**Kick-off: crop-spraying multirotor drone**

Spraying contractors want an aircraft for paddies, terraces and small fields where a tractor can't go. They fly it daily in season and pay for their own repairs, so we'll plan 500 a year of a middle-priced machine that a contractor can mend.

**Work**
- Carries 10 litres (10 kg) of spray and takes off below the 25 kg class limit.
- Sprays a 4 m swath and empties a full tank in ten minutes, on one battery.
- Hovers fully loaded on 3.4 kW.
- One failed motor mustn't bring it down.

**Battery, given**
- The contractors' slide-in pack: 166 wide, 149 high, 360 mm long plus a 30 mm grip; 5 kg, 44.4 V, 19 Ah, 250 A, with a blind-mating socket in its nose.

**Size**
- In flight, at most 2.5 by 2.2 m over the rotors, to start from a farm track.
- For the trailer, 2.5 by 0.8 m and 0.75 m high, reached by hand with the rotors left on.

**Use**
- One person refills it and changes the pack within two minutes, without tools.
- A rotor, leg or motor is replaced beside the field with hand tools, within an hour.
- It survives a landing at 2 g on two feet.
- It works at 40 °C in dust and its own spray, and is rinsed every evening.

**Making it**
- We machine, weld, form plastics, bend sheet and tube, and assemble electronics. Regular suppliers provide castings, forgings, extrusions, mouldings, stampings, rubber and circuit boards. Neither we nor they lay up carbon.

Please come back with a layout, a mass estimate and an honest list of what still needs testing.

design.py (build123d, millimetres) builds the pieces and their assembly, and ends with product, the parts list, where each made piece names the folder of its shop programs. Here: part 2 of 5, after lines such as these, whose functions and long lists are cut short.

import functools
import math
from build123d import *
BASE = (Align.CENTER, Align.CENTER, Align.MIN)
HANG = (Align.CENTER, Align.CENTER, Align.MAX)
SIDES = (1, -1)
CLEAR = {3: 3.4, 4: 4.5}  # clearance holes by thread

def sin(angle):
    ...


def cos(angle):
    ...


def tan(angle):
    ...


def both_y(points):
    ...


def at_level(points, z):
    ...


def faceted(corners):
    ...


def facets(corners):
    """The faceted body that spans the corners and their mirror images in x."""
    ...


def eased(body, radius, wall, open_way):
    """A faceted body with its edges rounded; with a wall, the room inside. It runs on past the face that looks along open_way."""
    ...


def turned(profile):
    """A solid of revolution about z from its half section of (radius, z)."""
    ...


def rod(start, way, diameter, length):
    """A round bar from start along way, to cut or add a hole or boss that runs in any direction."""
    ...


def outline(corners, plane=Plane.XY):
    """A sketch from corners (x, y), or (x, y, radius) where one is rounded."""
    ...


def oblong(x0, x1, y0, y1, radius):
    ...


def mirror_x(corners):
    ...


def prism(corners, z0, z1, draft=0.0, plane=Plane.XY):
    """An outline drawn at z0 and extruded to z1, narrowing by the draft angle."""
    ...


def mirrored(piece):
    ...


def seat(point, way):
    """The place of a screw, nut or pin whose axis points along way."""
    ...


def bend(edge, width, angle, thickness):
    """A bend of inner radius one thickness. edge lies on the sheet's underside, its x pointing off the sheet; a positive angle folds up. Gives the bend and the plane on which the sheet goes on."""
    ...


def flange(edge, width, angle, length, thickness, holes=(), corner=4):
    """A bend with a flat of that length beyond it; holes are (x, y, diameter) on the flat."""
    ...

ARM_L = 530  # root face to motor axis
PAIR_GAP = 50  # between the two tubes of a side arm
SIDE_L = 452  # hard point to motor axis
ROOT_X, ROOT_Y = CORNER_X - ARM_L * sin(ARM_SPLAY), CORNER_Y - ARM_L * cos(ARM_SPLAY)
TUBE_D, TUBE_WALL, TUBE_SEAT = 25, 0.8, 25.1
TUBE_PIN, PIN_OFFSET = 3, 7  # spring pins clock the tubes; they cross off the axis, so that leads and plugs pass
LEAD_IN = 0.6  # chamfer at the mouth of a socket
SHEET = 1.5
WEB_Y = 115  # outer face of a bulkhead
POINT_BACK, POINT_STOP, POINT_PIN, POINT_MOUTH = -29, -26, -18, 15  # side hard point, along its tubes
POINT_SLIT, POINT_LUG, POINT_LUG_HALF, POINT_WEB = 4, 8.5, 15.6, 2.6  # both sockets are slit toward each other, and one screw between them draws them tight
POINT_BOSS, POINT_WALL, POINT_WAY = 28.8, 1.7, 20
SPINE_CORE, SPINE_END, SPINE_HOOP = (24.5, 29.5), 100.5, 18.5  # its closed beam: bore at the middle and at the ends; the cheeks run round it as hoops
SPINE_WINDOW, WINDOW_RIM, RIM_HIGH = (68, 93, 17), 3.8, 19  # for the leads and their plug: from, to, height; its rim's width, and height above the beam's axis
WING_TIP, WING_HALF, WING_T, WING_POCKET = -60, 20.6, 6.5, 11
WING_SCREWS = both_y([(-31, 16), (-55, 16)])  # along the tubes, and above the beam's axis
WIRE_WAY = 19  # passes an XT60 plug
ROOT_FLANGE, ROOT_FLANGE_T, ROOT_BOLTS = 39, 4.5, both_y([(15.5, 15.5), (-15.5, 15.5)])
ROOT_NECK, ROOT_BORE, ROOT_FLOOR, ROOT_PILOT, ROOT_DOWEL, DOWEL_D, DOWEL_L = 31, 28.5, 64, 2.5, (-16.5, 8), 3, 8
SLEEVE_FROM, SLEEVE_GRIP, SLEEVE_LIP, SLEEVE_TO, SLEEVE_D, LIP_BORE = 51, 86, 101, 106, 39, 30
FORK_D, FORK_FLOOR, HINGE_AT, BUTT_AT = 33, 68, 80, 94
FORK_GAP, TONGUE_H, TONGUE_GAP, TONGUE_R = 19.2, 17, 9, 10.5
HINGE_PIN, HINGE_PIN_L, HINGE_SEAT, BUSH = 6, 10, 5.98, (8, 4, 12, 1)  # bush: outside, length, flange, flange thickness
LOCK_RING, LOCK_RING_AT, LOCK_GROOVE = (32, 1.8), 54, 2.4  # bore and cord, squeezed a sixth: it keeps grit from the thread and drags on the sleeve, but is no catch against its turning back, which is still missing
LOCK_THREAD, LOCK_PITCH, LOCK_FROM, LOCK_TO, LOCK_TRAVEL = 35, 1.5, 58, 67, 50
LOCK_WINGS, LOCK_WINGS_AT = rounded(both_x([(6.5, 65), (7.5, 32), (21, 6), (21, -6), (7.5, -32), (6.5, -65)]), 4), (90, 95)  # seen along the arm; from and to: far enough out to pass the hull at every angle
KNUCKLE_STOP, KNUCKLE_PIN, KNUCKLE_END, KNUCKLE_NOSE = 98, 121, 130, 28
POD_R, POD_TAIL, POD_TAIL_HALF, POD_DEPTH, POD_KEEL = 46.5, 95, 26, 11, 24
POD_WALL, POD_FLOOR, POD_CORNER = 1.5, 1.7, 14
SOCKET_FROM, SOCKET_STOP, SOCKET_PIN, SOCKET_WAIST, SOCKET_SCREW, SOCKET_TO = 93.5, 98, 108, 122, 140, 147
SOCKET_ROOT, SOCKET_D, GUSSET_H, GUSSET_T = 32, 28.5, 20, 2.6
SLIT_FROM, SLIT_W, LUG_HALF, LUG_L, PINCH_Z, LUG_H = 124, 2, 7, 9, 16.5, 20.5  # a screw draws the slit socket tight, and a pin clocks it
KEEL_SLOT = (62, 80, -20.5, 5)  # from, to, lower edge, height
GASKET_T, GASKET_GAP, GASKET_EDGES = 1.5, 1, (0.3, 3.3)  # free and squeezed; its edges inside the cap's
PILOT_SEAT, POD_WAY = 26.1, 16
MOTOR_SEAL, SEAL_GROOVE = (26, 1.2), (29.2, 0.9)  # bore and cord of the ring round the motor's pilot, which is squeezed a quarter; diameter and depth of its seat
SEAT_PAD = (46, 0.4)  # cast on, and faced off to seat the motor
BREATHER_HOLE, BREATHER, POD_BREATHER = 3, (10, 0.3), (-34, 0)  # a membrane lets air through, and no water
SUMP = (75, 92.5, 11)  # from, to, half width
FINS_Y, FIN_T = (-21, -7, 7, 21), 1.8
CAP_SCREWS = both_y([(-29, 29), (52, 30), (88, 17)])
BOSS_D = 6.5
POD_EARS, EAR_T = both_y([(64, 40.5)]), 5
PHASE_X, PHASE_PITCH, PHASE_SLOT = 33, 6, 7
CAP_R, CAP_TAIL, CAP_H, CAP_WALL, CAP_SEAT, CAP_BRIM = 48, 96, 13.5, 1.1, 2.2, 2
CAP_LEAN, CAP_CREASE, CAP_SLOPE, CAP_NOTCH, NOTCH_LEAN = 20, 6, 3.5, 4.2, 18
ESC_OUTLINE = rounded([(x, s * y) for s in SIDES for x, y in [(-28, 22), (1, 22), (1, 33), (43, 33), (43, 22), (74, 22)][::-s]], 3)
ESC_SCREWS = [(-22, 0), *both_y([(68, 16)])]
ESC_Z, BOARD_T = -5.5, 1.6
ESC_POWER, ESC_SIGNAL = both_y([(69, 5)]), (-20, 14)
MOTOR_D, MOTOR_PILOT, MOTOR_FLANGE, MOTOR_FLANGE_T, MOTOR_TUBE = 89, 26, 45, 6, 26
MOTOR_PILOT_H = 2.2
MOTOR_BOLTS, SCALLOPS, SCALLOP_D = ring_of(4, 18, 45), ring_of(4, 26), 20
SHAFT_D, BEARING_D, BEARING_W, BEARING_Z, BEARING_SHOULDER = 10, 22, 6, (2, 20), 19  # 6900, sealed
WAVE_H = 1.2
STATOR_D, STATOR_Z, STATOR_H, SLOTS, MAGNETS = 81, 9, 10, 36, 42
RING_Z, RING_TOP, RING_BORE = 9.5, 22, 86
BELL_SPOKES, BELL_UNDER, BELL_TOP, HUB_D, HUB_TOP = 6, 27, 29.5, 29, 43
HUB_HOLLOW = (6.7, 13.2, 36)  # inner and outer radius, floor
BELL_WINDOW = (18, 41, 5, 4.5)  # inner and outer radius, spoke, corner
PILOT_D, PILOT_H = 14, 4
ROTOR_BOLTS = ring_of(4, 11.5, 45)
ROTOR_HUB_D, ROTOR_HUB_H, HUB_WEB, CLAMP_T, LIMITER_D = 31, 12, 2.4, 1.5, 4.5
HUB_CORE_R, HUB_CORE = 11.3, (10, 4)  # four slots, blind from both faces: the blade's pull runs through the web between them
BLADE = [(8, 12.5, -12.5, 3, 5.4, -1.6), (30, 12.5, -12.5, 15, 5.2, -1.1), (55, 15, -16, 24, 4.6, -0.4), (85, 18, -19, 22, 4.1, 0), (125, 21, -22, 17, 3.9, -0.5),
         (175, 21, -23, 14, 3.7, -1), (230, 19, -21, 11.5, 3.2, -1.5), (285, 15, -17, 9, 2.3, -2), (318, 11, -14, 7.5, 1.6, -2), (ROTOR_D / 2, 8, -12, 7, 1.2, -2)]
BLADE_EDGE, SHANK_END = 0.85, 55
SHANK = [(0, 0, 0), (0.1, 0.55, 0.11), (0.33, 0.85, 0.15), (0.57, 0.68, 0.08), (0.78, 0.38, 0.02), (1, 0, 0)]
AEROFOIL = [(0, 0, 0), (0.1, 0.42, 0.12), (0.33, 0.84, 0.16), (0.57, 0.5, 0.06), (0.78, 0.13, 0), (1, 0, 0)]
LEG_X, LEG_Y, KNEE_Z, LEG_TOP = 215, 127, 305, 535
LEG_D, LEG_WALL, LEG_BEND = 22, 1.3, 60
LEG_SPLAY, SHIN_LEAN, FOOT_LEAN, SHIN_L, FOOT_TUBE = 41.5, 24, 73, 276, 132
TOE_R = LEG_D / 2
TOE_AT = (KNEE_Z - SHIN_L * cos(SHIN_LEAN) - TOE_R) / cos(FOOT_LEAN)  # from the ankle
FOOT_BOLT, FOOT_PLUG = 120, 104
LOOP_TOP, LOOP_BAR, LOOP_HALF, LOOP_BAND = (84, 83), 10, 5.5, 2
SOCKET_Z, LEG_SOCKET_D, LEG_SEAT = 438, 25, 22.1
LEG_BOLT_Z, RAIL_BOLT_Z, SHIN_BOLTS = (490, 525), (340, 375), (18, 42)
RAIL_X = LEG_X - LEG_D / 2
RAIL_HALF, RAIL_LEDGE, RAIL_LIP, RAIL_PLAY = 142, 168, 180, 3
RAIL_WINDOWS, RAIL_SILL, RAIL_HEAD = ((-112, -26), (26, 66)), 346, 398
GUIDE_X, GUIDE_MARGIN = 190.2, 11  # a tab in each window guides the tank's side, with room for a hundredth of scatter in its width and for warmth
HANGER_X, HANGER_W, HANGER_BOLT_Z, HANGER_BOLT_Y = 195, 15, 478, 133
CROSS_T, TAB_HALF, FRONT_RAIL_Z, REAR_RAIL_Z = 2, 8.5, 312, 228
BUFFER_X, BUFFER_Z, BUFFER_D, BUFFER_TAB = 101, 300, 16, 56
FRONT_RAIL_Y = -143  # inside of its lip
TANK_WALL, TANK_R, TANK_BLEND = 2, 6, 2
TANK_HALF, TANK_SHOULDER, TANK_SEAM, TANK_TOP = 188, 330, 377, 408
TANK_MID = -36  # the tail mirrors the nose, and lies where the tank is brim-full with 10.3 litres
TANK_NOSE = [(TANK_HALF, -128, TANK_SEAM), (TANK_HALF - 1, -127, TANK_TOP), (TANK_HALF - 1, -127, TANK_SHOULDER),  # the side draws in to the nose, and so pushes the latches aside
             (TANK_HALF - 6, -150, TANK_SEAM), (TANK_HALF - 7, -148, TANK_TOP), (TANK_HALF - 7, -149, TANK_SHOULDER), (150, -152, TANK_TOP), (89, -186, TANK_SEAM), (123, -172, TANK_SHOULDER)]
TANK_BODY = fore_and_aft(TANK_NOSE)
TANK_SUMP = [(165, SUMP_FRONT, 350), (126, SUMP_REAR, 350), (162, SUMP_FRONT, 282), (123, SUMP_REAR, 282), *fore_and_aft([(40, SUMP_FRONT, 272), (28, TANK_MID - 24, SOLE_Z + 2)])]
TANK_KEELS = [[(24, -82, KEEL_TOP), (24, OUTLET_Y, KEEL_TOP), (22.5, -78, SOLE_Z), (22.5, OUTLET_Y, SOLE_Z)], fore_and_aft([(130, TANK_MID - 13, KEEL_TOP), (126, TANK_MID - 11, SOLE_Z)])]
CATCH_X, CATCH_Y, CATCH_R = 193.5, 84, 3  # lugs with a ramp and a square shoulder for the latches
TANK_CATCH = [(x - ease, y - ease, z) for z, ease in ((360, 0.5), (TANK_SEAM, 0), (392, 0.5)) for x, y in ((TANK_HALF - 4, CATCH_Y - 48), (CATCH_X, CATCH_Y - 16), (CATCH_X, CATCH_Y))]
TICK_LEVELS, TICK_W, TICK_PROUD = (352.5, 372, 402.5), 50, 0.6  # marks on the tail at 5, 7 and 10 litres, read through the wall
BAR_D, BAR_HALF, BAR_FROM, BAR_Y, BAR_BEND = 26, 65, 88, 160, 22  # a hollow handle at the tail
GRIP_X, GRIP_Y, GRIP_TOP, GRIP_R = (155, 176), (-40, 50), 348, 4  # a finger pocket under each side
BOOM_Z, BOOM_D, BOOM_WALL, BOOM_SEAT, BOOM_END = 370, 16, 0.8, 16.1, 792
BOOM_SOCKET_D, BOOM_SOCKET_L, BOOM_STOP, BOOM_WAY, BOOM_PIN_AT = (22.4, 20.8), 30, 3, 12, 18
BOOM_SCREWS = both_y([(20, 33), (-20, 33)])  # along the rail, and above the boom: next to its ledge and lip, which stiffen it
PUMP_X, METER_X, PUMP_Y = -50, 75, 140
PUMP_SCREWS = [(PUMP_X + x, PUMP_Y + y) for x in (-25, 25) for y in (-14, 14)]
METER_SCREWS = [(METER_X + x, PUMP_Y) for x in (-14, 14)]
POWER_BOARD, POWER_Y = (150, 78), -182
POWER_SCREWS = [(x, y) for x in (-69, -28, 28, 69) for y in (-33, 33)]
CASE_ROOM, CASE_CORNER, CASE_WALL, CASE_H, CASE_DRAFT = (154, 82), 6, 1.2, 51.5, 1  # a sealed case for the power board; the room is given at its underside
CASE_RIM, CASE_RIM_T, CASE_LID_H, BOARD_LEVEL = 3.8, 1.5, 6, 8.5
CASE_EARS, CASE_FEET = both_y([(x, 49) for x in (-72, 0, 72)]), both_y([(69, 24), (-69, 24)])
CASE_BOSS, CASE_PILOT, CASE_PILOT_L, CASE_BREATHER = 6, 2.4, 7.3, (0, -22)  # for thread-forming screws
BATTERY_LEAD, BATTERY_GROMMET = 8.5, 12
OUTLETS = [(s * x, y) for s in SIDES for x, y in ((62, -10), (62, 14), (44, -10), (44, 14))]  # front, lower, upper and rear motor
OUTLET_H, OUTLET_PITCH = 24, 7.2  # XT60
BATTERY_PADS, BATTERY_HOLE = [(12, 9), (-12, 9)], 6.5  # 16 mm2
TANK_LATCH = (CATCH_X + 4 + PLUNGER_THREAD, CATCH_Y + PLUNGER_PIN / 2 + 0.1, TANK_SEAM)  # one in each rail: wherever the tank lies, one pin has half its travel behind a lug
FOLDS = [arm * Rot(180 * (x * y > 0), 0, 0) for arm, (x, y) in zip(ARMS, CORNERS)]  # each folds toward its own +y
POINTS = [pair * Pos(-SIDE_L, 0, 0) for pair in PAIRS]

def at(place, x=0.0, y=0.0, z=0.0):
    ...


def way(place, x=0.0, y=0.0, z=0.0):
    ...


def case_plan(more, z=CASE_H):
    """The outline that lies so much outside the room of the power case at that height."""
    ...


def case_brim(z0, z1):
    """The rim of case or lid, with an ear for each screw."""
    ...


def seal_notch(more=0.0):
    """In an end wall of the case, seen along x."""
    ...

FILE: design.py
def case_form():
    """The outside of the power case. The bosses in its ears stop the lid when the gasket is squeezed a third."""
    tub, brim, depth = prism(case_plan(CASE_WALL, 0), 0, CASE_H, -CASE_DRAFT), case_brim(CASE_H - CASE_RIM_T, CASE_H), CASE_PILOT_L + CASE_WALL
    with BuildPart() as form:
        add([tub, brim])
        with Locations(*at_level(CASE_EARS, CASE_H + GASKET_GAP)):
            Cylinder(CASE_BOSS / 2, GASKET_GAP, align=HANG)
        with Locations(*at_level(CASE_EARS, CASE_H)):
            Cone(CASE_BOSS / 2 - 0.15, CASE_BOSS / 2, depth - GASKET_GAP, align=HANG)
    return form.part


def make_power_case():
    """The origin is the middle of its underside. The battery's leads come up through its floor, and all others over its end walls."""
    outer, room = case_form(), prism(case_plan(0, CASE_WALL), CASE_WALL, CASE_H, -CASE_DRAFT)
    notches = prism(seal_notch(), -CASE_ROOM[0], CASE_ROOM[0], plane=Plane.YZ)
    with BuildPart() as case:
        add(outer)
        add([room, notches], mode=Mode.SUBTRACT)
        for places, high in ((POWER_SCREWS, BOARD_LEVEL), (CASE_FEET, BOARD_LEVEL - 0.2)):
            with Locations(*at_level(places, CASE_WALL)):
                Cone(CASE_BOSS / 2 + 0.15, CASE_BOSS / 2, high - CASE_WALL, align=BASE)
        with Locations(*at_level(POWER_SCREWS, BOARD_LEVEL), *at_level(CASE_EARS, CASE_H + GASKET_GAP), *[seat((x, y, 0), (0, 0, -1)) for x, y in CASE_FEET]):
            Cone(CASE_PILOT / 2 - 0.08, CASE_PILOT / 2, CASE_PILOT_L, align=HANG, mode=Mode.SUBTRACT)
        with Locations(*BATTERY_PADS):
            Hole(BATTERY_GROMMET / 2)
        with Locations(CASE_BREATHER):
            Hole(BREATHER_HOLE / 2)
    return case.part


def case_lid_forms():
    """A shallow pan upside down, stiff enough to press the gasket between its screws: its outside, and the room inside."""
    brim, pan = case_brim(0, CASE_RIM_T), prism(case_plan(CASE_WALL), 0, CASE_LID_H, 3)
    with BuildPart() as outer:
        add([brim, pan])
    return outer.part, prism(case_plan(0), 0, CASE_LID_H - CASE_WALL, 3)


def make_case_lid():
    outer, room = case_lid_forms()
    with BuildPart() as lid:
        add(outer)
        add(room, mode=Mode.SUBTRACT)
        with Locations(*CASE_EARS):
            Hole(CLEAR[3] / 2)
    return lid.part


CASE_GASKET = case_plan(CASE_RIM - 0.2), case_plan(0.2)  # its outer and inner edge


def make_case_gasket():
    """Closed-cell EPDM that sticks under the lid's brim, and bears on the case's rim and on both lead seals."""
    outer, inner = [prism(edge, 0, GASKET_T) for edge in CASE_GASKET]
    with BuildPart() as gasket:
        add(outer)
        add(inner, mode=Mode.SUBTRACT)
    return gasket.part


POINT_ENDS = [POINTS[0].inverse() * fold for fold in FOLDS[:2]]  # the faces for the fold roots, +x outward
SPINE_X, _, SPINE_Z = POINT_ENDS[0].position
WING_Y = WEB_Y - SHEET
LEVELS = [(0, s * PAIR_GAP / 2) for s in SIDES]  # of the two tubes


def wing_screws(point, side):
    """Where the screws enter one wing of a hard point."""
    return [at(point, x, side * WING_Y, SPINE_Z + z) for x, z in WING_SCREWS]


def drafted(section, ends, angle):
    """A body along x that is fullest at the hard point's parting, or thinnest if the angle is negative; section(inset) is its sketch across."""
    faces = [Plane.YZ.offset(x) * section(abs(x - SPINE_X) * tan(angle)) for x in (ends[0], SPINE_X, ends[1])]
    with BuildPart() as body:
        loft(faces, ruled=True)
    return body.part


def block_section(inset):
    radius, low = POINT_BOSS / 2 + 0.5 - inset, -PAIR_GAP / 2
    with BuildSketch() as section:
        with BuildLine():
            foot = ThreePointArc((-radius, low), (0, low - radius), (radius, low))
            Polyline(foot @ 1, (radius, SPINE_Z + SPINE_HOOP + 1), (-radius, SPINE_Z + SPINE_HOOP + 1), foot @ 0)
        make_face()
    return section.sketch


def hollow_section(upper, inset):
    """The room between the block's cheeks: between its two sockets, or above them."""
    half, radius = POINT_BOSS / 2 - POINT_WALL - 0.7 - inset, POINT_BOSS / 2 + 0.5 + inset
    with BuildSketch() as section:
        with Locations((0, PAIR_GAP * upper)):
            Rectangle(2 * half, PAIR_GAP)
        with Locations(*LEVELS):
            Circle(radius, mode=Mode.SUBTRACT)
        fillet(section.vertices().filter_by(lambda v: v.Y < PAIR_GAP), 1.5)
    return section.sketch


def spine_core(side, wall=0.0):
    """The core of one half of the beam; with a wall, its outside."""
    start, end = (0, SPINE_END + 5) if wall else (POINT_WALL / 2 + 0.3, WING_Y)
    middle, mouth = [(SPINE_CORE[0] + (SPINE_CORE[1] - SPINE_CORE[0]) * y / ROOT_Y) / 2 + wall for y in (start, end)]
    return Solid.make_cone(middle, mouth, end - start, Plane((SPINE_X, side * start, SPINE_Z), z_dir=(0, side, 0)))


def point_end(side):
    """The flange for a fold root, which runs on as a ribbed wing along the bulkhead."""
    end, reach = POINT_ENDS[side > 0], ROOT_FLANGE / 2 + 3

    def elevation(half, slope, x0, x1):
        edge = [(x, half - abs(x - SPINE_X) * tan(slope)) for x in sorted({x0, min(SPINE_X, x1), x1})]
        return prism([*[(x, SPINE_Z + z) for x, z in edge], *[(x, SPINE_Z - z) for x, z in reversed(edge)]], -WEB_Y, WEB_Y, plane=Plane.XZ)

    def plan(*back):
        return prism([(x, side * y) for x, y in back], 0, 2 * SPINE_Z)

    body = plan((WING_TIP, WING_Y), (WING_TIP, WING_Y - WING_T), (-24, WING_Y - WING_T - 1), (SPINE_X, SPINE_END), (reach, SPINE_END + 0.5), (reach, WING_Y))
    pocket = plan((WING_TIP - 1, WING_Y - POINT_WALL), (-24, WING_Y - POINT_WALL - 1), (-20, WING_Y - 4), (-20, SPINE_END), (WING_TIP - 1, SPINE_END)) & elevation(WING_POCKET, -1.5, WING_TIP - 1, -20)
    ribs = elevation(WING_HALF, 0.8, WING_TIP, reach)
    with BuildPart() as wing:
        add(body)
        add(ribs, mode=Mode.INTERSECT)
        add(pocket, mode=Mode.SUBTRACT)
        split(bisect_by=Plane(end.position, z_dir=way(end, 1)), keep=Keep.BOTTOM)
        split(bisect_by=Plane(at(end, y=ROOT_FLANGE / 2), z_dir=way(end, y=1)), keep=Keep.BOTTOM)
    return wing.part


def cored_socket(mouth, stop):
    """The drafted core of a tube socket, along x."""
    return Solid.make_cone(TUBE_SEAT / 2 - 0.3 - (mouth - stop) * tan(1), TUBE_SEAT / 2 - 0.3, mouth - stop + 1.5, Plane.YZ.offset(stop + 0.5))


def tube_seat(mouth, stop):
    """The bore of a tube socket with its lead-in, along x."""
    return along_x([(0, stop), (TUBE_SEAT / 2, stop), (TUBE_SEAT / 2, mouth - LEAD_IN), (TUBE_SEAT / 2 + LEAD_IN + 2, mouth + 2), (0, mouth + 2)])


def slit_section(inset):
    return Rectangle(POINT_SLIT - 2 * inset, PAIR_GAP - POINT_WAY + 2, mode=Mode.PRIVATE)


def make_hard_point(machined=True):
    """A closed beam along y joins the two fold roots of one side; under its middle, two cheeks carry the sockets for the side tubes, which run along +x. A tube comes out when pin and screw are drawn."""
    ends, crown, (start, stop, high) = (POINT_BACK, SPINE_X + 23), SPINE_Z + SPINE_HOOP, SPINE_WINDOW
    block, hollows = drafted(block_section, ends, 1), [drafted(functools.partial(hollow_section, upper), ends, -1) for upper in (0, 1)]
    windows, rims = [[prism(oblong(*sorted((s * (start - more), s * (stop + more))), SPINE_Z - high / 2 - more, SPINE_Z + high / 2 + more, high / 2 + more - 0.5), SPINE_X - RIM_HIGH, SPINE_X, draft, Plane.YZ) for s in SIDES]
                     for more, draft in ((0, 1.5), (WINDOW_RIM, -2))]
    flank = prism([(POINT_BACK, -PAIR_GAP), (POINT_MOUTH, -PAIR_GAP), (POINT_MOUTH, 34), (ends[1], crown, 16.5), (SPINE_X - 9, crown, 16.5), (POINT_BACK, 40)], -POINT_BOSS, POINT_BOSS, plane=Plane.XZ)
    wings, seat_bore, slit = [point_end(s) for s in SIDES], tube_seat(POINT_MOUTH, POINT_STOP), drafted(slit_section, ends, -1)
    pilot = along_x([(0, -ROOT_PILOT - 0.5), (ROOT_NECK / 2, -ROOT_PILOT - 0.5), (ROOT_NECK / 2, -LEAD_IN), (ROOT_NECK / 2 + LEAD_IN, 0), (0, 0)])
    with BuildPart() as point:
        add(block)
        add(flank, mode=Mode.INTERSECT)
        add(hollows, mode=Mode.SUBTRACT)
        add([*[spine_core(s, POINT_WALL) for s in SIDES], *wings, *rims, rod((SPINE_X, -POINT_LUG_HALF, 0), (0, 1, 0), POINT_LUG, 2 * POINT_LUG_HALF)])
        with Locations((SPINE_X, 0, 0)):
            Box(POINT_WEB, POINT_BOSS - 2, PAIR_GAP)
        add([*[spine_core(s) for s in SIDES], *windows, slit], mode=Mode.SUBTRACT)
        with Locations(*[(0, y, z) for y, z in LEVELS]):
            add(cored_socket(POINT_MOUTH, POINT_STOP), mode=Mode.SUBTRACT)
            if machined:
                add(seat_bore, mode=Mode.SUBTRACT)
                add(rod((POINT_BACK, 0, 0), (1, 0, 0), POINT_WAY, 5), mode=Mode.SUBTRACT)
        if machined:
            add([rod((POINT_PIN, -POINT_BOSS, s * (PAIR_GAP / 2 - PIN_OFFSET)), (0, 1, 0), TUBE_PIN, 2 * POINT_BOSS) for s in SIDES], mode=Mode.SUBTRACT)
            add([rod((SPINE_X, 0, 0), (0, s, 0), d, POINT_BOSS) for s, d in ((1, CLEAR[4]), (-1, 4))], mode=Mode.SUBTRACT)
            add([pilot.moved(end) for end in POINT_ENDS], mode=Mode.SUBTRACT)
            add([rod(at(end, 0, u, v), way(end, -1), d, 12) for end in POINT_ENDS for u, v, d in [(*ROOT_DOWEL, DOWEL_D), *[(u, v, 4) for u, v in ROOT_BOLTS]]], mode=Mode.SUBTRACT)
            add([rod(screw, (0, -s, 0), 4, WING_T + 2) for s in SIDES for screw in wing_screws(Location(), s)], mode=Mode.SUBTRACT)
    return point.part


# ================================================================ Arms; these pieces run along +x
def along_x(profile):
    with BuildPart() as body:
        with BuildSketch() as half:
            Polygon(*[(x, r) for r, x in profile], align=None)
        revolve(half.sketch, axis=Axis.X)
    return body.part


ROOT_BLANK, PILOT_R, LAND_R = 53, ROOT_NECK / 2 - 0.02, LOCK_THREAD / 2
ROOT_PROFILE = [(ROOT_BORE / 2, -ROOT_PILOT), (PILOT_R - 0.5, -ROOT_PILOT), (PILOT_R, 0.5 - ROOT_PILOT), (PILOT_R, 0), (ROOT_BLANK / 2, 0), (ROOT_BLANK / 2, ROOT_FLANGE_T), (ROOT_NECK / 2 + 1.2, ROOT_FLANGE_T),
                (ROOT_NECK / 2, ROOT_FLANGE_T + 3), (ROOT_NECK / 2, SLEEVE_FROM - 5), (LAND_R, SLEEVE_FROM - 0.5), (LAND_R, LOCK_TO), (FORK_D / 2, FORK_FLOOR), (FORK_D / 2, BUTT_AT - 0.5), (FORK_D / 2 - 0.5, BUTT_AT),
                (WIRE_WAY / 2, BUTT_AT), (WIRE_WAY / 2, ROOT_FLOOR), (ROOT_BORE / 2, ROOT_FLOOR)]


def make_fold_root():
    """A threaded fork on a square flange. Its nose is square on the side that stops the open arm, and round on the side to which the arm folds."""
    body, nose = along_x(ROOT_PROFILE), BUTT_AT - HINGE_AT
    groove = along_x([(r, LOCK_RING_AT + s * LOCK_GROOVE / 2) for r, s in ((LOCK_RING[0] / 2 + 0.1, -1), (FORK_D, -1), (FORK_D, 1), (LOCK_RING[0] / 2 + 0.1, 1))])
    with BuildPart() as root:
        add(body)
        with BuildSketch(Plane.YZ):
            RectangleRounded(ROOT_FLANGE, ROOT_FLANGE, 4)
        extrude(amount=BUTT_AT, both=True, mode=Mode.INTERSECT)
        with Locations((FORK_FLOOR, 0, 0)):
            Box(2 * FORK_D, 2 * FORK_D, FORK_GAP, align=(Align.MIN, Align.CENTER, Align.CENTER), mode=Mode.SUBTRACT)
        with BuildSketch():
            with Locations((HINGE_AT, 0)):
                Rectangle(FORK_D, FORK_D, align=(Align.MIN, Align.MIN))
                Circle(nose, mode=Mode.SUBTRACT)
        extrude(amount=FORK_D, both=True, mode=Mode.SUBTRACT)
        with Locations(*[seat((HINGE_AT, 0, s * FORK_D / 2), (0, 0, s)) for s in SIDES]):
            CounterSinkHole(HINGE_SEAT / 2, HINGE_SEAT / 2 + 0.8, FORK_D / 2, 90)
        add(groove, mode=Mode.SUBTRACT)
        add([rod((0, u, v), (1, 0, 0), d, ROOT_FLANGE_T) for u, v, d in [(*ROOT_DOWEL, DOWEL_D + 0.05), *[(u, v, CLEAR[4]) for u, v in ROOT_BOLTS]]], mode=Mode.SUBTRACT)
    return root.part


KNUCKLE_PROFILE = [(0, HINGE_AT - TONGUE_R), (FORK_D / 2, HINGE_AT - TONGUE_R), (FORK_D / 2, KNUCKLE_STOP), (KNUCKLE_NOSE / 2, KNUCKLE_STOP), (KNUCKLE_NOSE / 2, KNUCKLE_END - 0.3), (KNUCKLE_NOSE / 2 - 0.3, KNUCKLE_END),
                   (TUBE_SEAT / 2 + LEAD_IN, KNUCKLE_END), (TUBE_SEAT / 2, KNUCKLE_END - LEAD_IN), (TUBE_SEAT / 2, KNUCKLE_STOP), (0, KNUCKLE_STOP)]
TONGUE = [(BUTT_AT, TONGUE_R), (HINGE_AT - TONGUE_R, TONGUE_R, TONGUE_R - 0.5), (HINGE_AT - TONGUE_R, -TONGUE_R, TONGUE_R - 0.5), (BUTT_AT, -TONGUE_R)]


def make_knuckle():
    """A tube socket with a collar and a twin tongue; the leads and their plug pass between its leaves."""
    barrel, tongue = along_x(KNUCKLE_PROFILE), prism(TONGUE, -TONGUE_H / 2, TONGUE_H / 2)
    with BuildPart() as knuckle:
        add(barrel)
        split(bisect_by=Plane.YZ.offset(BUTT_AT))
        add(tongue)
        with Locations((BUTT_AT, 0, 0)):
            Box(2 * FORK_D, 2 * FORK_D, TONGUE_GAP, align=(Align.MAX, Align.CENTER, Align.CENTER), mode=Mode.SUBTRACT)
        with BuildSketch(Plane.YZ.offset(BUTT_AT)):
            RectangleRounded(2 * TONGUE_R, TONGUE_GAP, 3.2)
        extrude(amount=KNUCKLE_STOP - BUTT_AT, mode=Mode.SUBTRACT)
        with Locations((HINGE_AT, 0, 0)):
            Hole(BUSH[0] / 2)
        add(rod((KNUCKLE_PIN, -FORK_D / 2, -PIN_OFFSET), (0, 1, 0), TUBE_PIN, FORK_D), mode=Mode.SUBTRACT)
    return knuckle.part


SLEEVE_R, SKIRT_R, GUIDE_R, RELIEF_R = SLEEVE_D / 2, LAND_R + 0.1, FORK_D / 2 + 0.2, LAND_R + 0.6
SLEEVE_PROFILE = [(SKIRT_R + 0.6, SLEEVE_FROM), (SLEEVE_R - 0.5, SLEEVE_FROM), (SLEEVE_R, SLEEVE_FROM + 0.5), (SLEEVE_R, SLEEVE_GRIP), (SLEEVE_R - 1.2, SLEEVE_GRIP + 2), (SLEEVE_R - 1.2, SLEEVE_LIP), (LIP_BORE / 2 + 1.2, SLEEVE_LIP),
                  (LIP_BORE / 2 + 1.2, SLEEVE_TO), (LIP_BORE / 2, SLEEVE_TO), (LIP_BORE / 2, KNUCKLE_STOP), (GUIDE_R, KNUCKLE_STOP), (GUIDE_R, SLEEVE_GRIP - 1), (RELIEF_R, SLEEVE_GRIP - 1), (RELIEF_R, LOCK_TO),
                  (LAND_R, LOCK_TO), (LAND_R, LOCK_FROM), (SKIRT_R, LOCK_FROM), (SKIRT_R, SLEEVE_FROM + 1.2)]


def make_lock_sleeve():
    """A knurled union nut with two wings, turned from a forging. It screws on to the root, and its lip draws the knuckle's collar against the fork, so that hinge pins and bushes carry nothing in flight."""
    nut, wings = along_x(SLEEVE_PROFILE), prism(LOCK_WINGS, *LOCK_WINGS_AT, plane=Plane.YZ)
    with BuildPart() as sleeve:
        add(wings)
        add(rod((0, 0, 0), (1, 0, 0), 2 * GUIDE_R + 1, SLEEVE_TO), mode=Mode.SUBTRACT)
        add(nut)
    return sleeve.part


def pinned_tube(diameter, wall, length, holes):
    """holes: (distance along the tube, height above its axis) of pins that cross it along y."""
    with BuildPart() as tube:
        with BuildSketch(Plane.YZ):
            Circle(diameter / 2)
            Circle(diameter / 2 - wall, mode=Mode.SUBTRACT)
        extrude(amount=length)
        add([rod((x, -diameter, z), (0, 1, 0), TUBE_PIN, 2 * diameter) for x, z in holes], mode=Mode.SUBTRACT)
    return tube.part


CORNER_TUBE_L, SIDE_TUBE_L, BOOM_L = ARM_L - SOCKET_STOP - KNUCKLE_STOP, SIDE_L - SOCKET_STOP - POINT_STOP, BOOM_END - RAIL_X - BOOM_STOP
CORNER_TUBE = (TUBE_D, TUBE_WALL, CORNER_TUBE_L, [(KNUCKLE_PIN - KNUCKLE_STOP, -PIN_OFFSET), (CORNER_TUBE_L - SOCKET_PIN + SOCKET_STOP, -PIN_OFFSET)])
SIDE_TUBE = (TUBE_D, TUBE_WALL, SIDE_TUBE_L, [(POINT_PIN - POINT_STOP, PIN_OFFSET), (SIDE_TUBE_L - SOCKET_PIN + SOCKET_STOP, -PIN_OFFSET)])
BOOM_TUBE = (BOOM_D, BOOM_WALL, BOOM_L, [(BOOM_PIN_AT - BOOM_STOP, 0)])


def make_corner_tube():
    return pinned_tube(*CORNER_TUBE)


def make_side_tube():
    return pinned_tube(*SIDE_TUBE)


# ================================================================ Pods, motors and rotors
def teardrop(radius, tail, z, inset=0.0):
    """The plan of a pod: round about the motor, tapering to a blunt tail."""
    r, end, half = radius - inset, tail - inset, POD_TAIL_HALF + radius - POD_R - inset
    touch = math.degrees(math.atan2(half, end) + math.acos(r / math.hypot(end, half)))
    with BuildSketch(Plane.XY.offset(z)) as plan:
        with BuildLine():
            nose = ThreePointArc((r * cos(touch), r * sin(touch)), (-r, 0), (r * cos(touch), -r * sin(touch)))
            FilletPolyline(nose @ 1, (end, -half), (end, half), nose @ 0, radius=POD_CORNER - inset)
        make_face()
    return plan.sketch


def pod_body(radius, tail, levels):
    """A ruled body through teardrops at levels (z, inset)."""
    sections = [teardrop(radius, tail, z, inset) for z, inset in levels]
    with BuildPart() as body:
        loft(sections, ruled=True)
    return body.part


def pod_room():
    """The tray for the controller, and the sump in which the leads come out of the tube."""
    tray = pod_body(POD_R, POD_TAIL, [(POD_FLOOR - POD_DEPTH, POD_WALL + 0.1), (0, POD_WALL - 0.4)])
    sump = prism(oblong(SUMP[0], SUMP[1], -SUMP[2], SUMP[2], 3), POD_FLOOR - POD_DEPTH, POD_WALL - POD_KEEL, 3)
    with BuildPart() as room:
        add([tray, sump])
    return room.part


def pod_keel():
    """Skirt, fins and sump under the tail, clear of the bell."""
    outer = pod_body(POD_R, POD_TAIL, [(-POD_KEEL, 0), (-POD_DEPTH, -0.4)])
    inner = pod_body(POD_R, POD_TAIL, [(-POD_KEEL, POD_WALL - 0.3), (-POD_DEPTH, POD_WALL + 0.4)])
    fins = [prism([(POD_R - 8, y - FIN_T / 2), (SUMP[0] - 0.5, y - FIN_T / 2), (SUMP[0] - 0.5, y + FIN_T / 2), (POD_R - 8, y + FIN_T / 2)], -POD_DEPTH, 4 - POD_KEEL, 2.5) for y in FINS_Y]
    box = prism(oblong(SUMP[0] - POD_WALL, POD_TAIL - 0.5, -SUMP[2] - POD_WALL, SUMP[2] + POD_WALL, 4), -POD_DEPTH, -POD_KEEL, 3)
    with BuildPart() as keel:
        add(outer)
        add(inner, mode=Mode.SUBTRACT)
        add([*fins, box])
        split(bisect_by=Plane((POD_R - 4, 0, -POD_DEPTH), z_dir=(cos(15), 0, sin(15))))
        with Locations((0, 0, -POD_DEPTH)):
            Cone(POD_R + 2, POD_R + 1, POD_KEEL - POD_DEPTH, align=HANG, mode=Mode.SUBTRACT)
    return keel.part


def keel_slot(side):
    """Where the cutter's axis runs for a slot in the skirt, and the cutter's diameter."""
    lean, cutter = math.degrees(math.atan2(POD_TAIL_HALF, POD_TAIL) + math.acos(POD_R / math.hypot(POD_TAIL, POD_TAIL_HALF))), 25
    return [(x, side * (POD_R + cutter / 2 - 3 - x * cos(lean)) / sin(lean)) for x in KEEL_SLOT[:2]], cutter

def make_pod_housing(machined=True):
    """Parted at the motor's seat, which is level with the tube's axis. The rim bears on the gasket, and the bosses stop the cap."""
    drum, room, keel = pod_body(POD_R, POD_TAIL, [(-POD_DEPTH, -0.4), (-GASKET_GAP, 0)]), pod_room(), pod_keel()
    socket = along_x([(0, SOCKET_FROM - 0.5), (SOCKET_ROOT / 2, SOCKET_FROM + 0.4), (SOCKET_D / 2, SOCKET_WAIST), (SOCKET_D / 2, SOCKET_TO), (0, SOCKET_TO)])
    webs = prism([(POD_TAIL - 6, -POD_TAIL_HALF + 2), (SOCKET_WAIST + 2, -SOCKET_D / 2 + 1), (SOCKET_WAIST + 2, SOCKET_D / 2 - 1), (POD_TAIL - 6, POD_TAIL_HALF - 2)], -POD_DEPTH, 2 - POD_DEPTH)
    ears = [prism([(x - 9, y * 0.8), (x + 9, y * 0.76), (x + 4.5, y * 1.11, 4), (x - 4.5, y * 1.11, 4)], -POD_DEPTH, EAR_T - POD_DEPTH, 2) for x, y in POD_EARS]
    gusset = ((SOCKET_FROM + 0.2, 0), (SOCKET_FROM + 1, GUSSET_H), (SOCKET_STOP + 2, GUSSET_H), (SOCKET_WAIST + 2, SOCKET_D / 2 - 1), (SOCKET_WAIST + 3, 0))
    gussets = faceted(both_y([(x, GUSSET_T / 2 - z * tan(1.5), s * z - POD_DEPTH) for x, z in gusset for s in SIDES]))
    lug = prism(oblong(SOCKET_SCREW - LUG_L / 2, SOCKET_SCREW + LUG_L / 2, -LUG_HALF - 0.7, LUG_HALF + 0.7, 2), -POD_DEPTH - 10, -POD_DEPTH - LUG_H, 2)
    cap_room, bore = pod_body(CAP_R, CAP_TAIL, [(-GASKET_GAP, -0.4), (CAP_H, -1.1)]), tube_seat(SOCKET_TO, SOCKET_STOP)
    floor = POD_FLOOR - POD_DEPTH
    with BuildPart() as housing:
        add([drum, keel, webs, gussets, lug, *ears])
        with Locations((0, 0, -POD_DEPTH)):
            add(socket)
            if not machined:
                Cylinder(SEAT_PAD[0] / 2, SEAT_PAD[1], align=HANG)
        add([room, cap_room], mode=Mode.SUBTRACT)
        with Locations(*at_level(CAP_SCREWS, floor)):
            Cone(BOSS_D / 2 + 0.2, BOSS_D / 2 - 0.2, -floor, align=BASE)
        with BuildSketch(Plane.XY.offset(floor)):
            with PolarLocations(POD_R - 2.6, 2, 135, 180):
                Rectangle(3.6, 5)
            for x, y in CAP_SCREWS[2:4]:
                with Locations((x + 0.9, y * 1.12)):
                    Rectangle(5, 4, rotation=math.copysign(14, -y))
        extrude(amount=-floor - GASKET_T - 0.2, taper=1.5)
        with Locations(*at_level(ESC_SCREWS, floor)):
            Cone(BOSS_D / 2 + 0.2, BOSS_D / 2, ESC_Z - floor, align=BASE)
        with BuildSketch(Plane.XY.offset(floor)):
            with Locations(*MOTOR_BOLTS):
                Circle(CLEAR[4] / 2)
            with Locations(POD_BREATHER):
                Circle(BREATHER_HOLE / 2)
            with Locations((PHASE_X, 0)):
                SlotCenterToCenter(2 * PHASE_PITCH, PHASE_SLOT, rotation=90)
        extrude(amount=-POD_FLOOR - SEAT_PAD[1], mode=Mode.SUBTRACT)
        with Locations((0, 0, -POD_DEPTH)):
            add(cored_socket(SOCKET_TO, SOCKET_STOP), mode=Mode.SUBTRACT)
        if machined:
            Hole(PILOT_SEAT / 2)
            with Locations((0, 0, -POD_DEPTH)):
                add(bore, mode=Mode.SUBTRACT)
                Cylinder(SEAL_GROOVE[0] / 2, SEAL_GROOVE[1], align=BASE, mode=Mode.SUBTRACT)
            add(rod((SUMP[1] - 4, 0, -POD_DEPTH), (1, 0, 0), POD_WAY, 12), mode=Mode.SUBTRACT)
            add([rod((x, y, 0), (0, 0, -1), 3, POD_DEPTH) for x, y in CAP_SCREWS + ESC_SCREWS], mode=Mode.SUBTRACT)
            with Locations(*POD_EARS):
                Hole(CLEAR[4] / 2)
            for (start, end), cutter in map(keel_slot, SIDES):
                with BuildSketch(Plane.XY.offset(KEEL_SLOT[2])):
                    SlotCenterPoint((Vector(start) + Vector(end)) / 2, end, cutter)
                extrude(amount=KEEL_SLOT[3], mode=Mode.SUBTRACT)
            with BuildSketch(Plane.XY.offset(-POD_DEPTH)):
                SlotCenterPoint((SOCKET_TO, 0), (SLIT_FROM, 0), SLIT_W)
            extrude(amount=-LUG_H, mode=Mode.SUBTRACT)
            with Locations((SOCKET_SCREW, LUG_HALF, -POD_DEPTH - TUBE_SEAT / 2)):
                Box(2 * LUG_L, LUG_HALF, LUG_H, align=(Align.CENTER, Align.MIN, Align.MAX), mode=Mode.SUBTRACT)
            add([rod((SOCKET_SCREW, 0, -POD_DEPTH - PINCH_Z), (0, s, 0), d, 2 * LUG_HALF) for s, d in ((1, CLEAR[4]), (-1, 4))], mode=Mode.SUBTRACT)
            add(rod((SOCKET_PIN, -SOCKET_ROOT, -POD_DEPTH - PIN_OFFSET), (0, 1, 0), TUBE_PIN, 2 * SOCKET_ROOT), mode=Mode.SUBTRACT)
    return housing.part


def gasket_edges():
    return [teardrop(CAP_R, CAP_TAIL, 0, inset) for inset in GASKET_EDGES]


def make_pod_gasket():
    """Closed-cell EPDM that sticks under the cap's brim; the housing's rim presses a third of the way into it."""
    outer, inner = gasket_edges()
    with BuildPart() as gasket:
        extrude(outer, amount=GASKET_T, dir=(0, 0, 1))
        extrude(inner, amount=GASKET_T, dir=(0, 0, 1), mode=Mode.SUBTRACT)
    return gasket.part


def cap_form(wall=0.0):
    """Flat over the motor, falling toward the tail, with a brim for the gasket and a notch for each screw. With a wall, the room inside."""
    low = 0 if wall else CAP_SEAT
    brim = pod_body(CAP_R, CAP_TAIL, [(0, 0), (CAP_SEAT, 0.1)])
    body = pod_body(CAP_R, CAP_TAIL, [(z, CAP_BRIM + wall / cos(CAP_LEAN) + max(z - CAP_SEAT, -0.1) * tan(CAP_LEAN)) for z in (low, CAP_H - wall)])
    with BuildPart() as form:
        add(body if wall else [body, brim])
        split(bisect_by=Plane((CAP_CREASE, 0, CAP_H - wall), z_dir=(sin(CAP_SLOPE), 0, cos(CAP_SLOPE))), keep=Keep.BOTTOM)
        for x, y in CAP_SCREWS:
            outward = math.degrees(math.atan2(y, x)) if x < 0 else math.copysign(78 if x < SUMP[0] else 45, y)
            with BuildSketch(Plane.XY.offset(low)):
                with Locations((x + 10 * cos(outward), y + 10 * sin(outward))):
                    SlotCenterToCenter(20, 2 * (CAP_NOTCH + 0.55 * wall), rotation=outward)
            extrude(amount=CAP_H, taper=-NOTCH_LEAN, mode=Mode.SUBTRACT)
    return form.part


def make_pod_cap():
    outer, room = cap_form(), cap_form(CAP_WALL)
    with BuildPart() as cap:
        add(outer)
        add(room, mode=Mode.SUBTRACT)
        with Locations(*at_level(CAP_SCREWS, CAP_SEAT)):
            Hole(CLEAR[3] / 2, CAP_SEAT)
    return cap.part


def bare_board(corners, holes):
    """Holes: their places by diameter."""
    plate = prism(corners, 0, BOARD_T)
    with BuildPart() as board:
        add(plate)
        for diameter, places in holes.items():
            with Locations(*places):
                Hole(diameter / 2)
    return board.part


def make_speed_controller():
    return bare_board(ESC_OUTLINE, {3.2: ESC_SCREWS, 3: ESC_POWER, 0.85: [(ESC_SIGNAL[0], ESC_SIGNAL[1] + s * 2) for s in SIDES], 2.15: [(PHASE_X, n * PHASE_PITCH) for n in (-1, 0, 1)]})


def make_power_board():
    pins = [(x, y + s * OUTLET_PITCH / 2) for x, y in OUTLETS for s in SIDES]
    return bare_board(oblong(-POWER_BOARD[0] / 2, POWER_BOARD[0] / 2, -POWER_BOARD[1] / 2, POWER_BOARD[1] / 2, 4), {3.2: POWER_SCREWS, BATTERY_HOLE: BATTERY_PADS, 4.5: pins})


BASE_END = BEARING_Z[1] + BEARING_W
BEARING_SEAT = 22.02  # G7: the bearing on the wave washer slides, and the one that takes the thrust is bonded
BASE_PROFILE = [(BEARING_D / 2 + 0.4, -MOTOR_PILOT_H), (MOTOR_PILOT / 2 - 0.4, -MOTOR_PILOT_H), (MOTOR_PILOT / 2, 0.4 - MOTOR_PILOT_H), (MOTOR_PILOT / 2, 0), (MOTOR_FLANGE / 2, 0), (MOTOR_FLANGE / 2, MOTOR_FLANGE_T), (MOTOR_TUBE / 2 + 1.5, MOTOR_FLANGE_T),
                (MOTOR_TUBE / 2 + 1.5, STATOR_Z), (MOTOR_TUBE / 2, STATOR_Z), (MOTOR_TUBE / 2, BASE_END - 0.5), (MOTOR_TUBE / 2 - 0.5, BASE_END), (BEARING_D / 2 + 0.4, BASE_END), (BEARING_SEAT / 2, BASE_END - 0.4), (BEARING_SEAT / 2, BEARING_Z[1]),
                (BEARING_SHOULDER / 2, BEARING_Z[1]), (BEARING_SHOULDER / 2, BEARING_Z[0] + BEARING_W + WAVE_H), (BEARING_SEAT / 2, BEARING_Z[0] + BEARING_W + WAVE_H), (BEARING_SEAT / 2, 0.4 - MOTOR_PILOT_H)]


def make_motor_base():
    body = turned(BASE_PROFILE)
    with BuildPart() as base:
        add(body)
        with Locations(*MOTOR_BOLTS):
            Hole(2)
        with Locations(*SCALLOPS):
            Hole(SCALLOP_D / 2)
    return base.part


BELL_PROFILE = [(SHAFT_D / 2, BASE_END), (HUB_HOLLOW[0], BASE_END), (HUB_HOLLOW[0], BELL_UNDER), (BELL_WINDOW[1] + 0.8, BELL_UNDER), (BELL_WINDOW[1] + 0.8, RING_TOP - 2), (RING_BORE / 2 - 0.03, RING_TOP - 2), (RING_BORE / 2 - 0.03, RING_TOP), (MOTOR_D / 2, RING_TOP),
                (MOTOR_D / 2, BELL_TOP - 1.5), (MOTOR_D / 2 - 1.5, BELL_TOP), (HUB_D / 2 + 1.5, BELL_TOP), (HUB_D / 2, BELL_TOP + 1.5), (HUB_D / 2, HUB_TOP), (SHAFT_D / 2, HUB_TOP)]


def bell_window():
    inner, outer, spoke, corner = BELL_WINDOW
    with BuildSketch() as window:
        Circle(outer)
        Circle(inner, mode=Mode.SUBTRACT)
        apex = spoke / 2 / sin(180 / BELL_SPOKES)
        Polygon((apex, 0), (apex + MOTOR_D, -MOTOR_D * tan(180 / BELL_SPOKES)), (apex + MOTOR_D, MOTOR_D * tan(180 / BELL_SPOKES)), align=None, mode=Mode.INTERSECT)
        fillet(window.vertices(), corner)
    return window.sketch


def make_bell():
    body, window = turned(BELL_PROFILE), bell_window()
    with BuildPart() as bell:
        add(body)
        with BuildSketch():
            with PolarLocations(0, BELL_SPOKES):
                add(window)
        extrude(amount=HUB_TOP, mode=Mode.SUBTRACT)
        with BuildSketch():
            Circle(HUB_HOLLOW[1])
            Circle(HUB_HOLLOW[0], mode=Mode.SUBTRACT)
        extrude(amount=HUB_HOLLOW[2], mode=Mode.SUBTRACT)
        with Locations(*ROTOR_BOLTS):
            Hole(1.5)
    return bell.part


SHAFT_PRESS, SHAFT_BORE, CLIP_GROOVE, CLIP_T = 10.03, 7.5, 9.6, 1  # the bearings' seats are k5, drawn at 10
SHAFT_FLOOR = HUB_TOP + PILOT_H - 2.5  # the bore is blind, so that no water runs down it into the pod
SHAFT_PROFILE = [(SHAFT_BORE / 2, 0), (SHAFT_D / 2 - 0.3, 0), (SHAFT_D / 2, 0.3), (SHAFT_D / 2, BEARING_Z[0] - CLIP_T - 0.1), (CLIP_GROOVE / 2, BEARING_Z[0] - CLIP_T - 0.1), (CLIP_GROOVE / 2, BEARING_Z[0]), (SHAFT_D / 2, BEARING_Z[0]),
                 (SHAFT_D / 2, BASE_END + 1), (SHAFT_PRESS / 2, BASE_END + 2), (SHAFT_PRESS / 2, HUB_TOP), (PILOT_D / 2 - 0.05, HUB_TOP), (PILOT_D / 2 - 0.05, HUB_TOP + PILOT_H - 0.5), (PILOT_D / 2 - 0.55, HUB_TOP + PILOT_H), (0, HUB_TOP + PILOT_H),
                 (0, SHAFT_FLOOR), (SHAFT_BORE / 2, SHAFT_FLOOR)]


def make_motor_shaft():
    """Its head is the rotor's pilot, and holds the bell against the thrust."""
    return turned(SHAFT_PROFILE)


def blade_section(radius, lead, trail, angle, thickness, height):
    """An aerofoil with blunt edges, sheared to the blade angle; the blade runs along +x and leads toward +y."""
    def point(share, rise):
        y = lead + (trail - lead) * share
        return Vector(radius, y, height + y * tan(angle) + rise)

    hump, edge, table = thickness - BLADE_EDGE, BLADE_EDGE / 2, SHANK if radius <= SHANK_END else AEROFOIL
    spacing = [0, 0.13, 0.35, 0.58, 0.79, 1]
    back = Edge.make_spline([point(share, edge + hump * above) for share, above, _ in table], parameters=spacing)
    belly = Edge.make_spline([point(share, -edge - hump * below) for share, _, below in reversed(table)], parameters=[1 - u for u in reversed(spacing)])
    return Face(Wire([back, Edge.make_line(back @ 1, belly @ 0), belly, Edge.make_line(belly @ 1, back @ 0)]))


@functools.cache
def make_anticlockwise_rotor(bored=True):
    """The blades grow out of the hub at nearly its full width. It is moulded with a web across its hub, which the bore takes away."""
    sections = [blade_section(*row) for row in BLADE]
    with BuildPart() as blade:
        loft(sections)
    with BuildPart() as rotor:
        with BuildSketch():
            Circle(ROTOR_HUB_D / 2)
        extrude(amount=ROTOR_HUB_H / 2, both=True, taper=1.5)
        with PolarLocations(0, 2):
            add(blade.part)
        if bored:
            Hole(PILOT_D / 2)
        else:
            add([Solid.make_cone(PILOT_D / 2 - 0.5, PILOT_D / 2 - 0.3, ROTOR_HUB_H / 2, Plane((0, 0, s * HUB_WEB / 2), z_dir=(0, 0, s))) for s in SIDES], mode=Mode.SUBTRACT)
        with Locations(*ROTOR_BOLTS):
            Hole(LIMITER_D / 2)
        with BuildSketch(Plane.XY.offset(HUB_WEB / 2), Plane.XY.reverse().offset(HUB_WEB / 2)):
            with PolarLocations(HUB_CORE_R, 4):
                SlotOverall(*HUB_CORE, rotation=90)
        extrude(amount=ROTOR_HUB_H / 2, taper=-1, mode=Mode.SUBTRACT)
    return rotor.part


def make_clockwise_rotor():
    return mirrored(make_anticlockwise_rotor())


def make_rotor_clamp():
    with BuildPart() as clamp:
        with BuildSketch():
            Circle(ROTOR_HUB_D / 2)
            Circle(5, mode=Mode.SUBTRACT)
            with Locations(*ROTOR_BOLTS):
                Circle(CLEAR[3] / 2, mode=Mode.SUBTRACT)
        extrude(amount=CLAMP_T)
    return clamp.part


# ================================================================ Landing gear; a leg's origin is its knee
def leg_way(lean):
    return Vector(sin(lean) * cos(LEG_SPLAY), -sin(lean) * sin(LEG_SPLAY), -cos(lean))


SHIN, INSTEP = leg_way(SHIN_LEAN), leg_way(FOOT_LEAN)
ANKLE = SHIN * SHIN_L
LEG_CORNERS = [Vector(0, 0, LEG_TOP - KNEE_Z), Vector(0, 0, 0), ANKLE, ANKLE + INSTEP * FOOT_TUBE]
ACROSS_LEG = Vector(-sin(LEG_SPLAY), -cos(LEG_SPLAY), 0)  # square to the plane in which it bends: a hole this way lies on its neutral axis
LEG_HOLES = [*[(Vector(0, 0, z - KNEE_Z), Vector(0, 1, 0), CLEAR[4]) for z in LEG_BOLT_Z], *[(Vector(0, 0, z - KNEE_Z), Vector(1, 0, 0), CLEAR[4]) for z in RAIL_BOLT_Z],
             *[(SHIN * along, ACROSS_LEG, CLEAR[4]) for along in SHIN_BOLTS], (ANKLE + INSTEP * FOOT_BOLT, ACROSS_LEG, CLEAR[4])]


@functools.cache
def make_leg_a():
    """Front right and rear left."""
    with BuildPart() as leg:
        with BuildLine():
            FilletPolyline(*LEG_CORNERS, radius=LEG_BEND)
        with BuildSketch(Plane.XY.offset(LEG_TOP - KNEE_Z)):
            Circle(LEG_D / 2)
            Circle(LEG_D / 2 - LEG_WALL, mode=Mode.SUBTRACT)
        sweep()
        add([rod(centre - across * LEG_D, across, diameter, 2 * LEG_D) for centre, across, diameter in LEG_HOLES], mode=Mode.SUBTRACT)
    return leg.part


def make_leg_b():
    return mirrored(make_leg_a())


LEG_SOCKET_PROFILE = [(LEG_SEAT / 2 + 0.5, 0), (LEG_SOCKET_D / 2 - 0.5, 0), (LEG_SOCKET_D / 2, 0.5), (LEG_SOCKET_D / 2, LEG_TOP - SOCKET_Z), (LEG_SEAT / 2, LEG_TOP - SOCKET_Z), (LEG_SEAT / 2, 0.5)]


def make_leg_socket():
    """Its flat, toward +y, lies on the bulkhead."""
    sleeve = turned(LEG_SOCKET_PROFILE)
    with BuildPart() as socket:
        add(sleeve)
        split(bisect_by=Plane.XZ.offset(WEB_Y - LEG_Y))
        add([rod((0, -LEG_D, z - SOCKET_Z), (0, 1, 0), CLEAR[4], 2 * LEG_D) for z in LEG_BOLT_Z], mode=Mode.SUBTRACT)
    return socket.part


def make_foot():
    """A ribbed loop that plugs into the leg's end and lies along it; the origin is the ankle, x runs to the toe."""
    r, bore = LEG_D / 2, LEG_D / 2 - LEG_WALL - 0.15
    slope = math.degrees(math.atan2(LOOP_TOP[1] + r, TOE_AT + 18 - LOOP_TOP[0]))
    toe = TOE_AT + TOE_R / tan(slope / 2)
    loop = outline([(27, r), (FOOT_TUBE, r), (FOOT_TUBE, -r), (toe, -r, TOE_R), (*LOOP_TOP, 14), (-4, r + 8, 4)])
    eye = outline([(27, r + LOOP_BAR, 2), (toe - 37, r + LOOP_BAR, 2), (LOOP_TOP[0] - 0.5, LOOP_TOP[1] - 13.5, 5)])
    plug = prism([(FOOT_PLUG, -bore, 3), (FOOT_TUBE + 1, -bore), (FOOT_TUBE + 1, bore), (FOOT_PLUG, bore, 3)], -LOOP_BAND / 2, LOOP_BAND / 2)
    gusset = prism([(LOOP_TOP[0] + 8, LOOP_TOP[1] - 19), (LOOP_TOP[0] + 6, 43, 6), (toe - 35, r + LOOP_BAR + 4)], -LOOP_BAND / 2, LOOP_BAND / 2)
    grooves = Face(loop.wire().offset_2d(-LOOP_BAND), [eye.wire().offset_2d(LOOP_BAND)])
    with BuildPart() as half:
        extrude(loop, amount=LOOP_HALF, dir=(0, 0, 1), taper=1)
        extrude(eye, amount=LOOP_HALF, dir=(0, 0, 1), taper=-1, mode=Mode.SUBTRACT)
        extrude(Pos(0, 0, LOOP_BAND / 2) * grooves, amount=LOOP_HALF, taper=-1, mode=Mode.SUBTRACT)
        with Locations((FOOT_BOLT, 0)):
            Cone(4.2, 4, bore - 1.2, align=BASE)
    with BuildPart() as foot:
        add(half.part)
        mirror(about=Plane.XY)
        add([plug, gusset])
        with BuildSketch():
            with Locations((FOOT_BOLT, 0)):
                Circle(CLEAR[4] / 2 - 0.1)
        extrude(amount=r, both=True, taper=-1, mode=Mode.SUBTRACT)
    return foot.part


RAIL_UNDER, RAIL_OVER = TANK_SHOULDER - SHEET, TANK_TOP + RAIL_PLAY + SHEET


@functools.cache
def make_side_rail_right():
    """A channel in which the tank slides; x runs aft, y is the height, and z = 0 is the face on the legs."""
    low, high = RAIL_UNDER + 2 * SHEET, RAIL_OVER - 2 * SHEET
    web, windows = prism([(-RAIL_HALF, low), (RAIL_HALF, low), (RAIL_HALF, high), (-RAIL_HALF, high)], -SHEET, 0), [prism(oblong(*window, RAIL_SILL, RAIL_HEAD, 8), -SHEET, 0) for window in RAIL_WINDOWS]
    ledge = flange(Plane((0, low, -SHEET), (0, -1, 0), (0, 0, 1)), 2 * RAIL_HALF, -90, RAIL_X - 2 * SHEET - RAIL_LEDGE, SHEET, corner=8)
    lip = flange(Plane((0, high, -SHEET), (0, 1, 0), (0, 0, 1)), 2 * RAIL_HALF, -90, RAIL_X - 2 * SHEET - RAIL_LIP, SHEET, [(RAIL_X - 2 * SHEET - HANGER_X, s * HANGER_BOLT_Y, CLEAR[4]) for s in SIDES], corner=8)
    guides = [flange(Plane(((front + rear) / 2, RAIL_SILL, -SHEET), (0, 1, 0), (0, 0, 1)), rear - front - 2 * GUIDE_MARGIN, -90, RAIL_X - 2 * SHEET - GUIDE_X, SHEET, corner=8) for front, rear in RAIL_WINDOWS]
    with BuildPart() as rail:
        add([web, ledge, lip])
        add(windows, mode=Mode.SUBTRACT)
        add(guides)
        with Locations(*[(s * LEG_Y, z) for s in SIDES for z in RAIL_BOLT_Z], *[(y, BOOM_Z + z) for y, z in BOOM_SCREWS]):
            Hole(CLEAR[4] / 2)
        with Locations(TANK_LATCH[1:]):
            Hole(5.1)
    return rail.part


def make_side_rail_left():
    return mirrored(make_side_rail_right())


def make_hanger():
    """Carries a side rail from the bulkhead; y is the height, z = 0 the face on the bulkhead."""
    low, top = RAIL_OVER + 2 * SHEET, HANGER_BOLT_Z + 8
    strap = prism([(-HANGER_W / 2, low), (HANGER_W / 2, low), (HANGER_W / 2, top, 4), (-HANGER_W / 2, top, 4)], 0, SHEET)
    toe = flange(Plane((0, low, 0), (0, -1, 0), (0, 0, 1)), HANGER_W, 90, 21, SHEET, [(HANGER_BOLT_Y - WEB_Y - 2 * SHEET, 0, CLEAR[4])])
    with BuildPart() as hanger:
        add([strap, toe])
        with Locations((0, HANGER_BOLT_Z)):
            Hole(CLEAR[4] / 2)
    return hanger.part


def cross_rail(level, front, rear, upward):
    """A strip between two legs, with a tab on the side of each shin. x and y as at the front of the aircraft; z = 0 is its underside, at that level."""
    fold = Vector(LEG_X, -LEG_Y, 0) + ACROSS_LEG * (LEG_D / 2 + 2 * CROSS_T)
    half = [(fold.X - (y - fold.Y) / tan(LEG_SPLAY), y) for y in (front, rear)]
    root = Vector(half[0]) + (Vector(half[1]) - Vector(half[0])).normalized() * TAB_HALF
    arc, flat = bend(Plane(root, -ACROSS_LEG, (0, 0, 1)), 2 * TAB_HALF, 90 if upward else -90, CROSS_T)
    holes = sorted(tuple(flat.to_local_coords(Vector(LEG_X, -LEG_Y, KNEE_Z - level) + SHIN * along))[:2] for along in SHIN_BOLTS)
    (x0, y0), (x1, y1) = holes
    leaf = prism([(0, -TAB_HALF), (x0, y0 - TAB_HALF), (x1 + TAB_HALF, y1 - TAB_HALF, 5), (x1 + TAB_HALF, y1 + TAB_HALF, 5), (x0, y0 + TAB_HALF), (0, TAB_HALF)], 0, CROSS_T, plane=flat)
    with BuildPart() as tab:
        add([arc, leaf])
        add([rod(flat.from_local_coords(hole), flat.z_dir, CLEAR[4], CROSS_T) for hole in holes], mode=Mode.SUBTRACT)
    return [prism(half + mirror_x(half), 0, CROSS_T), tab.part, mirrored(tab.part)]


def make_front_rail():
    """Two tabs hang from it for the tank's buffers."""
    level, front = FRONT_RAIL_Z - CROSS_T, FRONT_RAIL_Y + CROSS_T
    parts = cross_rail(level, front, front + 2 * TAB_HALF, False)
    tabs = [flange(Plane((s * BUFFER_X, front, 0), (0, -1, 0), (0, 0, 1)), BUFFER_TAB, -90, level - CROSS_T - BUFFER_Z + BUFFER_D / 2, CROSS_T, [(level - CROSS_T - BUFFER_Z, 0, CLEAR[4])]) for s in SIDES]
    with BuildPart() as rail:
        add([*parts, *tabs])
    return rail.part


def make_rear_rail():
    """Hangs below the tank's way out, and carries the pump."""
    parts, lip = cross_rail(REAR_RAIL_Z, -PUMP_Y - 21, -PUMP_Y + 21, True), flange(Plane((0, -PUMP_Y - 21, 0), (0, -1, 0), (0, 0, 1)), 2 * LEG_X, -90, 9, CROSS_T)
    windows = [prism(oblong(x0, x1, -PUMP_Y - 13, -PUMP_Y + 13, 8), 0, CROSS_T) for x0, x1 in ((-182, -100), (-50, 14), (86, 182))]
    with BuildPart() as rail:
        add([*parts, lip])
        add(windows, mode=Mode.SUBTRACT)
        with Locations(*[(-x, -y) for x, y in PUMP_SCREWS + METER_SCREWS]):
            Hole(CLEAR[4] / 2)
    return rail.part


# ================================================================ Spray system
def tank_tick(level):
    """A level mark: a step on the tail's slope, square to the mould's pull, with its edge at that level."""
    _, peak, _ = TANK_NOSE[7]
    _, end, z = TANK_NOSE[6] if level > TANK_SEAM else TANK_NOSE[8]
    y = 2 * TANK_MID - peak - (end - peak) * (level - TANK_SEAM) / (z - TANK_SEAM)
    return prism([(-TICK_W / 2, y - 3), (TICK_W / 2, y - 3), (TICK_W / 2, y + TICK_PROUD), (-TICK_W / 2, y + TICK_PROUD)], level, level + math.copysign(2.5, TANK_SEAM - level))


@functools.cache
def tank_form(wall=0.0):
    """The tank as one solid; with a wall, the room inside."""
    upper, sump, keel, cross_keel, *bodies = [eased(facets(corners), radius, wall, (0, 0, 0)) for corners, radius in ((TANK_BODY, TANK_R), (TANK_SUMP, TANK_R), *zip(TANK_KEELS, (TANK_R - 1, TANK_R - 2)), (TANK_CATCH, CATCH_R))]
    dent = prism(oblong(GRIP_X[0] - wall, GRIP_X[1] + wall, GRIP_Y[0] - wall, GRIP_Y[1] + wall, 8 + wall), TANK_SHOULDER - 1, GRIP_TOP + wall, 3)
    with BuildPart() as pockets:
        add(dent)
        fillet(pockets.edges().group_by(Axis.Z)[-1], GRIP_R + wall)
        mirror(about=Plane.YZ)
    bodies += [] if wall else [tank_tick(level) for level in TICK_LEVELS]
    with BuildPart() as form:
        add(upper)
        for body in (sump, keel + cross_keel):
            add(body)
            fillet(form.edges(Select.NEW), TANK_BLEND + wall)
        with BuildLine():
            FilletPolyline(*at_level([(BAR_HALF, BAR_FROM), (BAR_HALF, BAR_Y), (-BAR_HALF, BAR_Y), (-BAR_HALF, BAR_FROM)], TANK_SEAM), radius=BAR_BEND)
        with BuildSketch(Plane((BAR_HALF, BAR_FROM, TANK_SEAM), (1, 0, 0), (0, 1, 0))):
            Circle(BAR_D / 2 - wall)
        sweep()
        for body in bodies:
            add(body)
        add(pockets.part, mode=Mode.SUBTRACT)
        fillet(form.edges(Select.NEW).group_by(Axis.Z)[0], GRIP_R - wall)
    return form.part
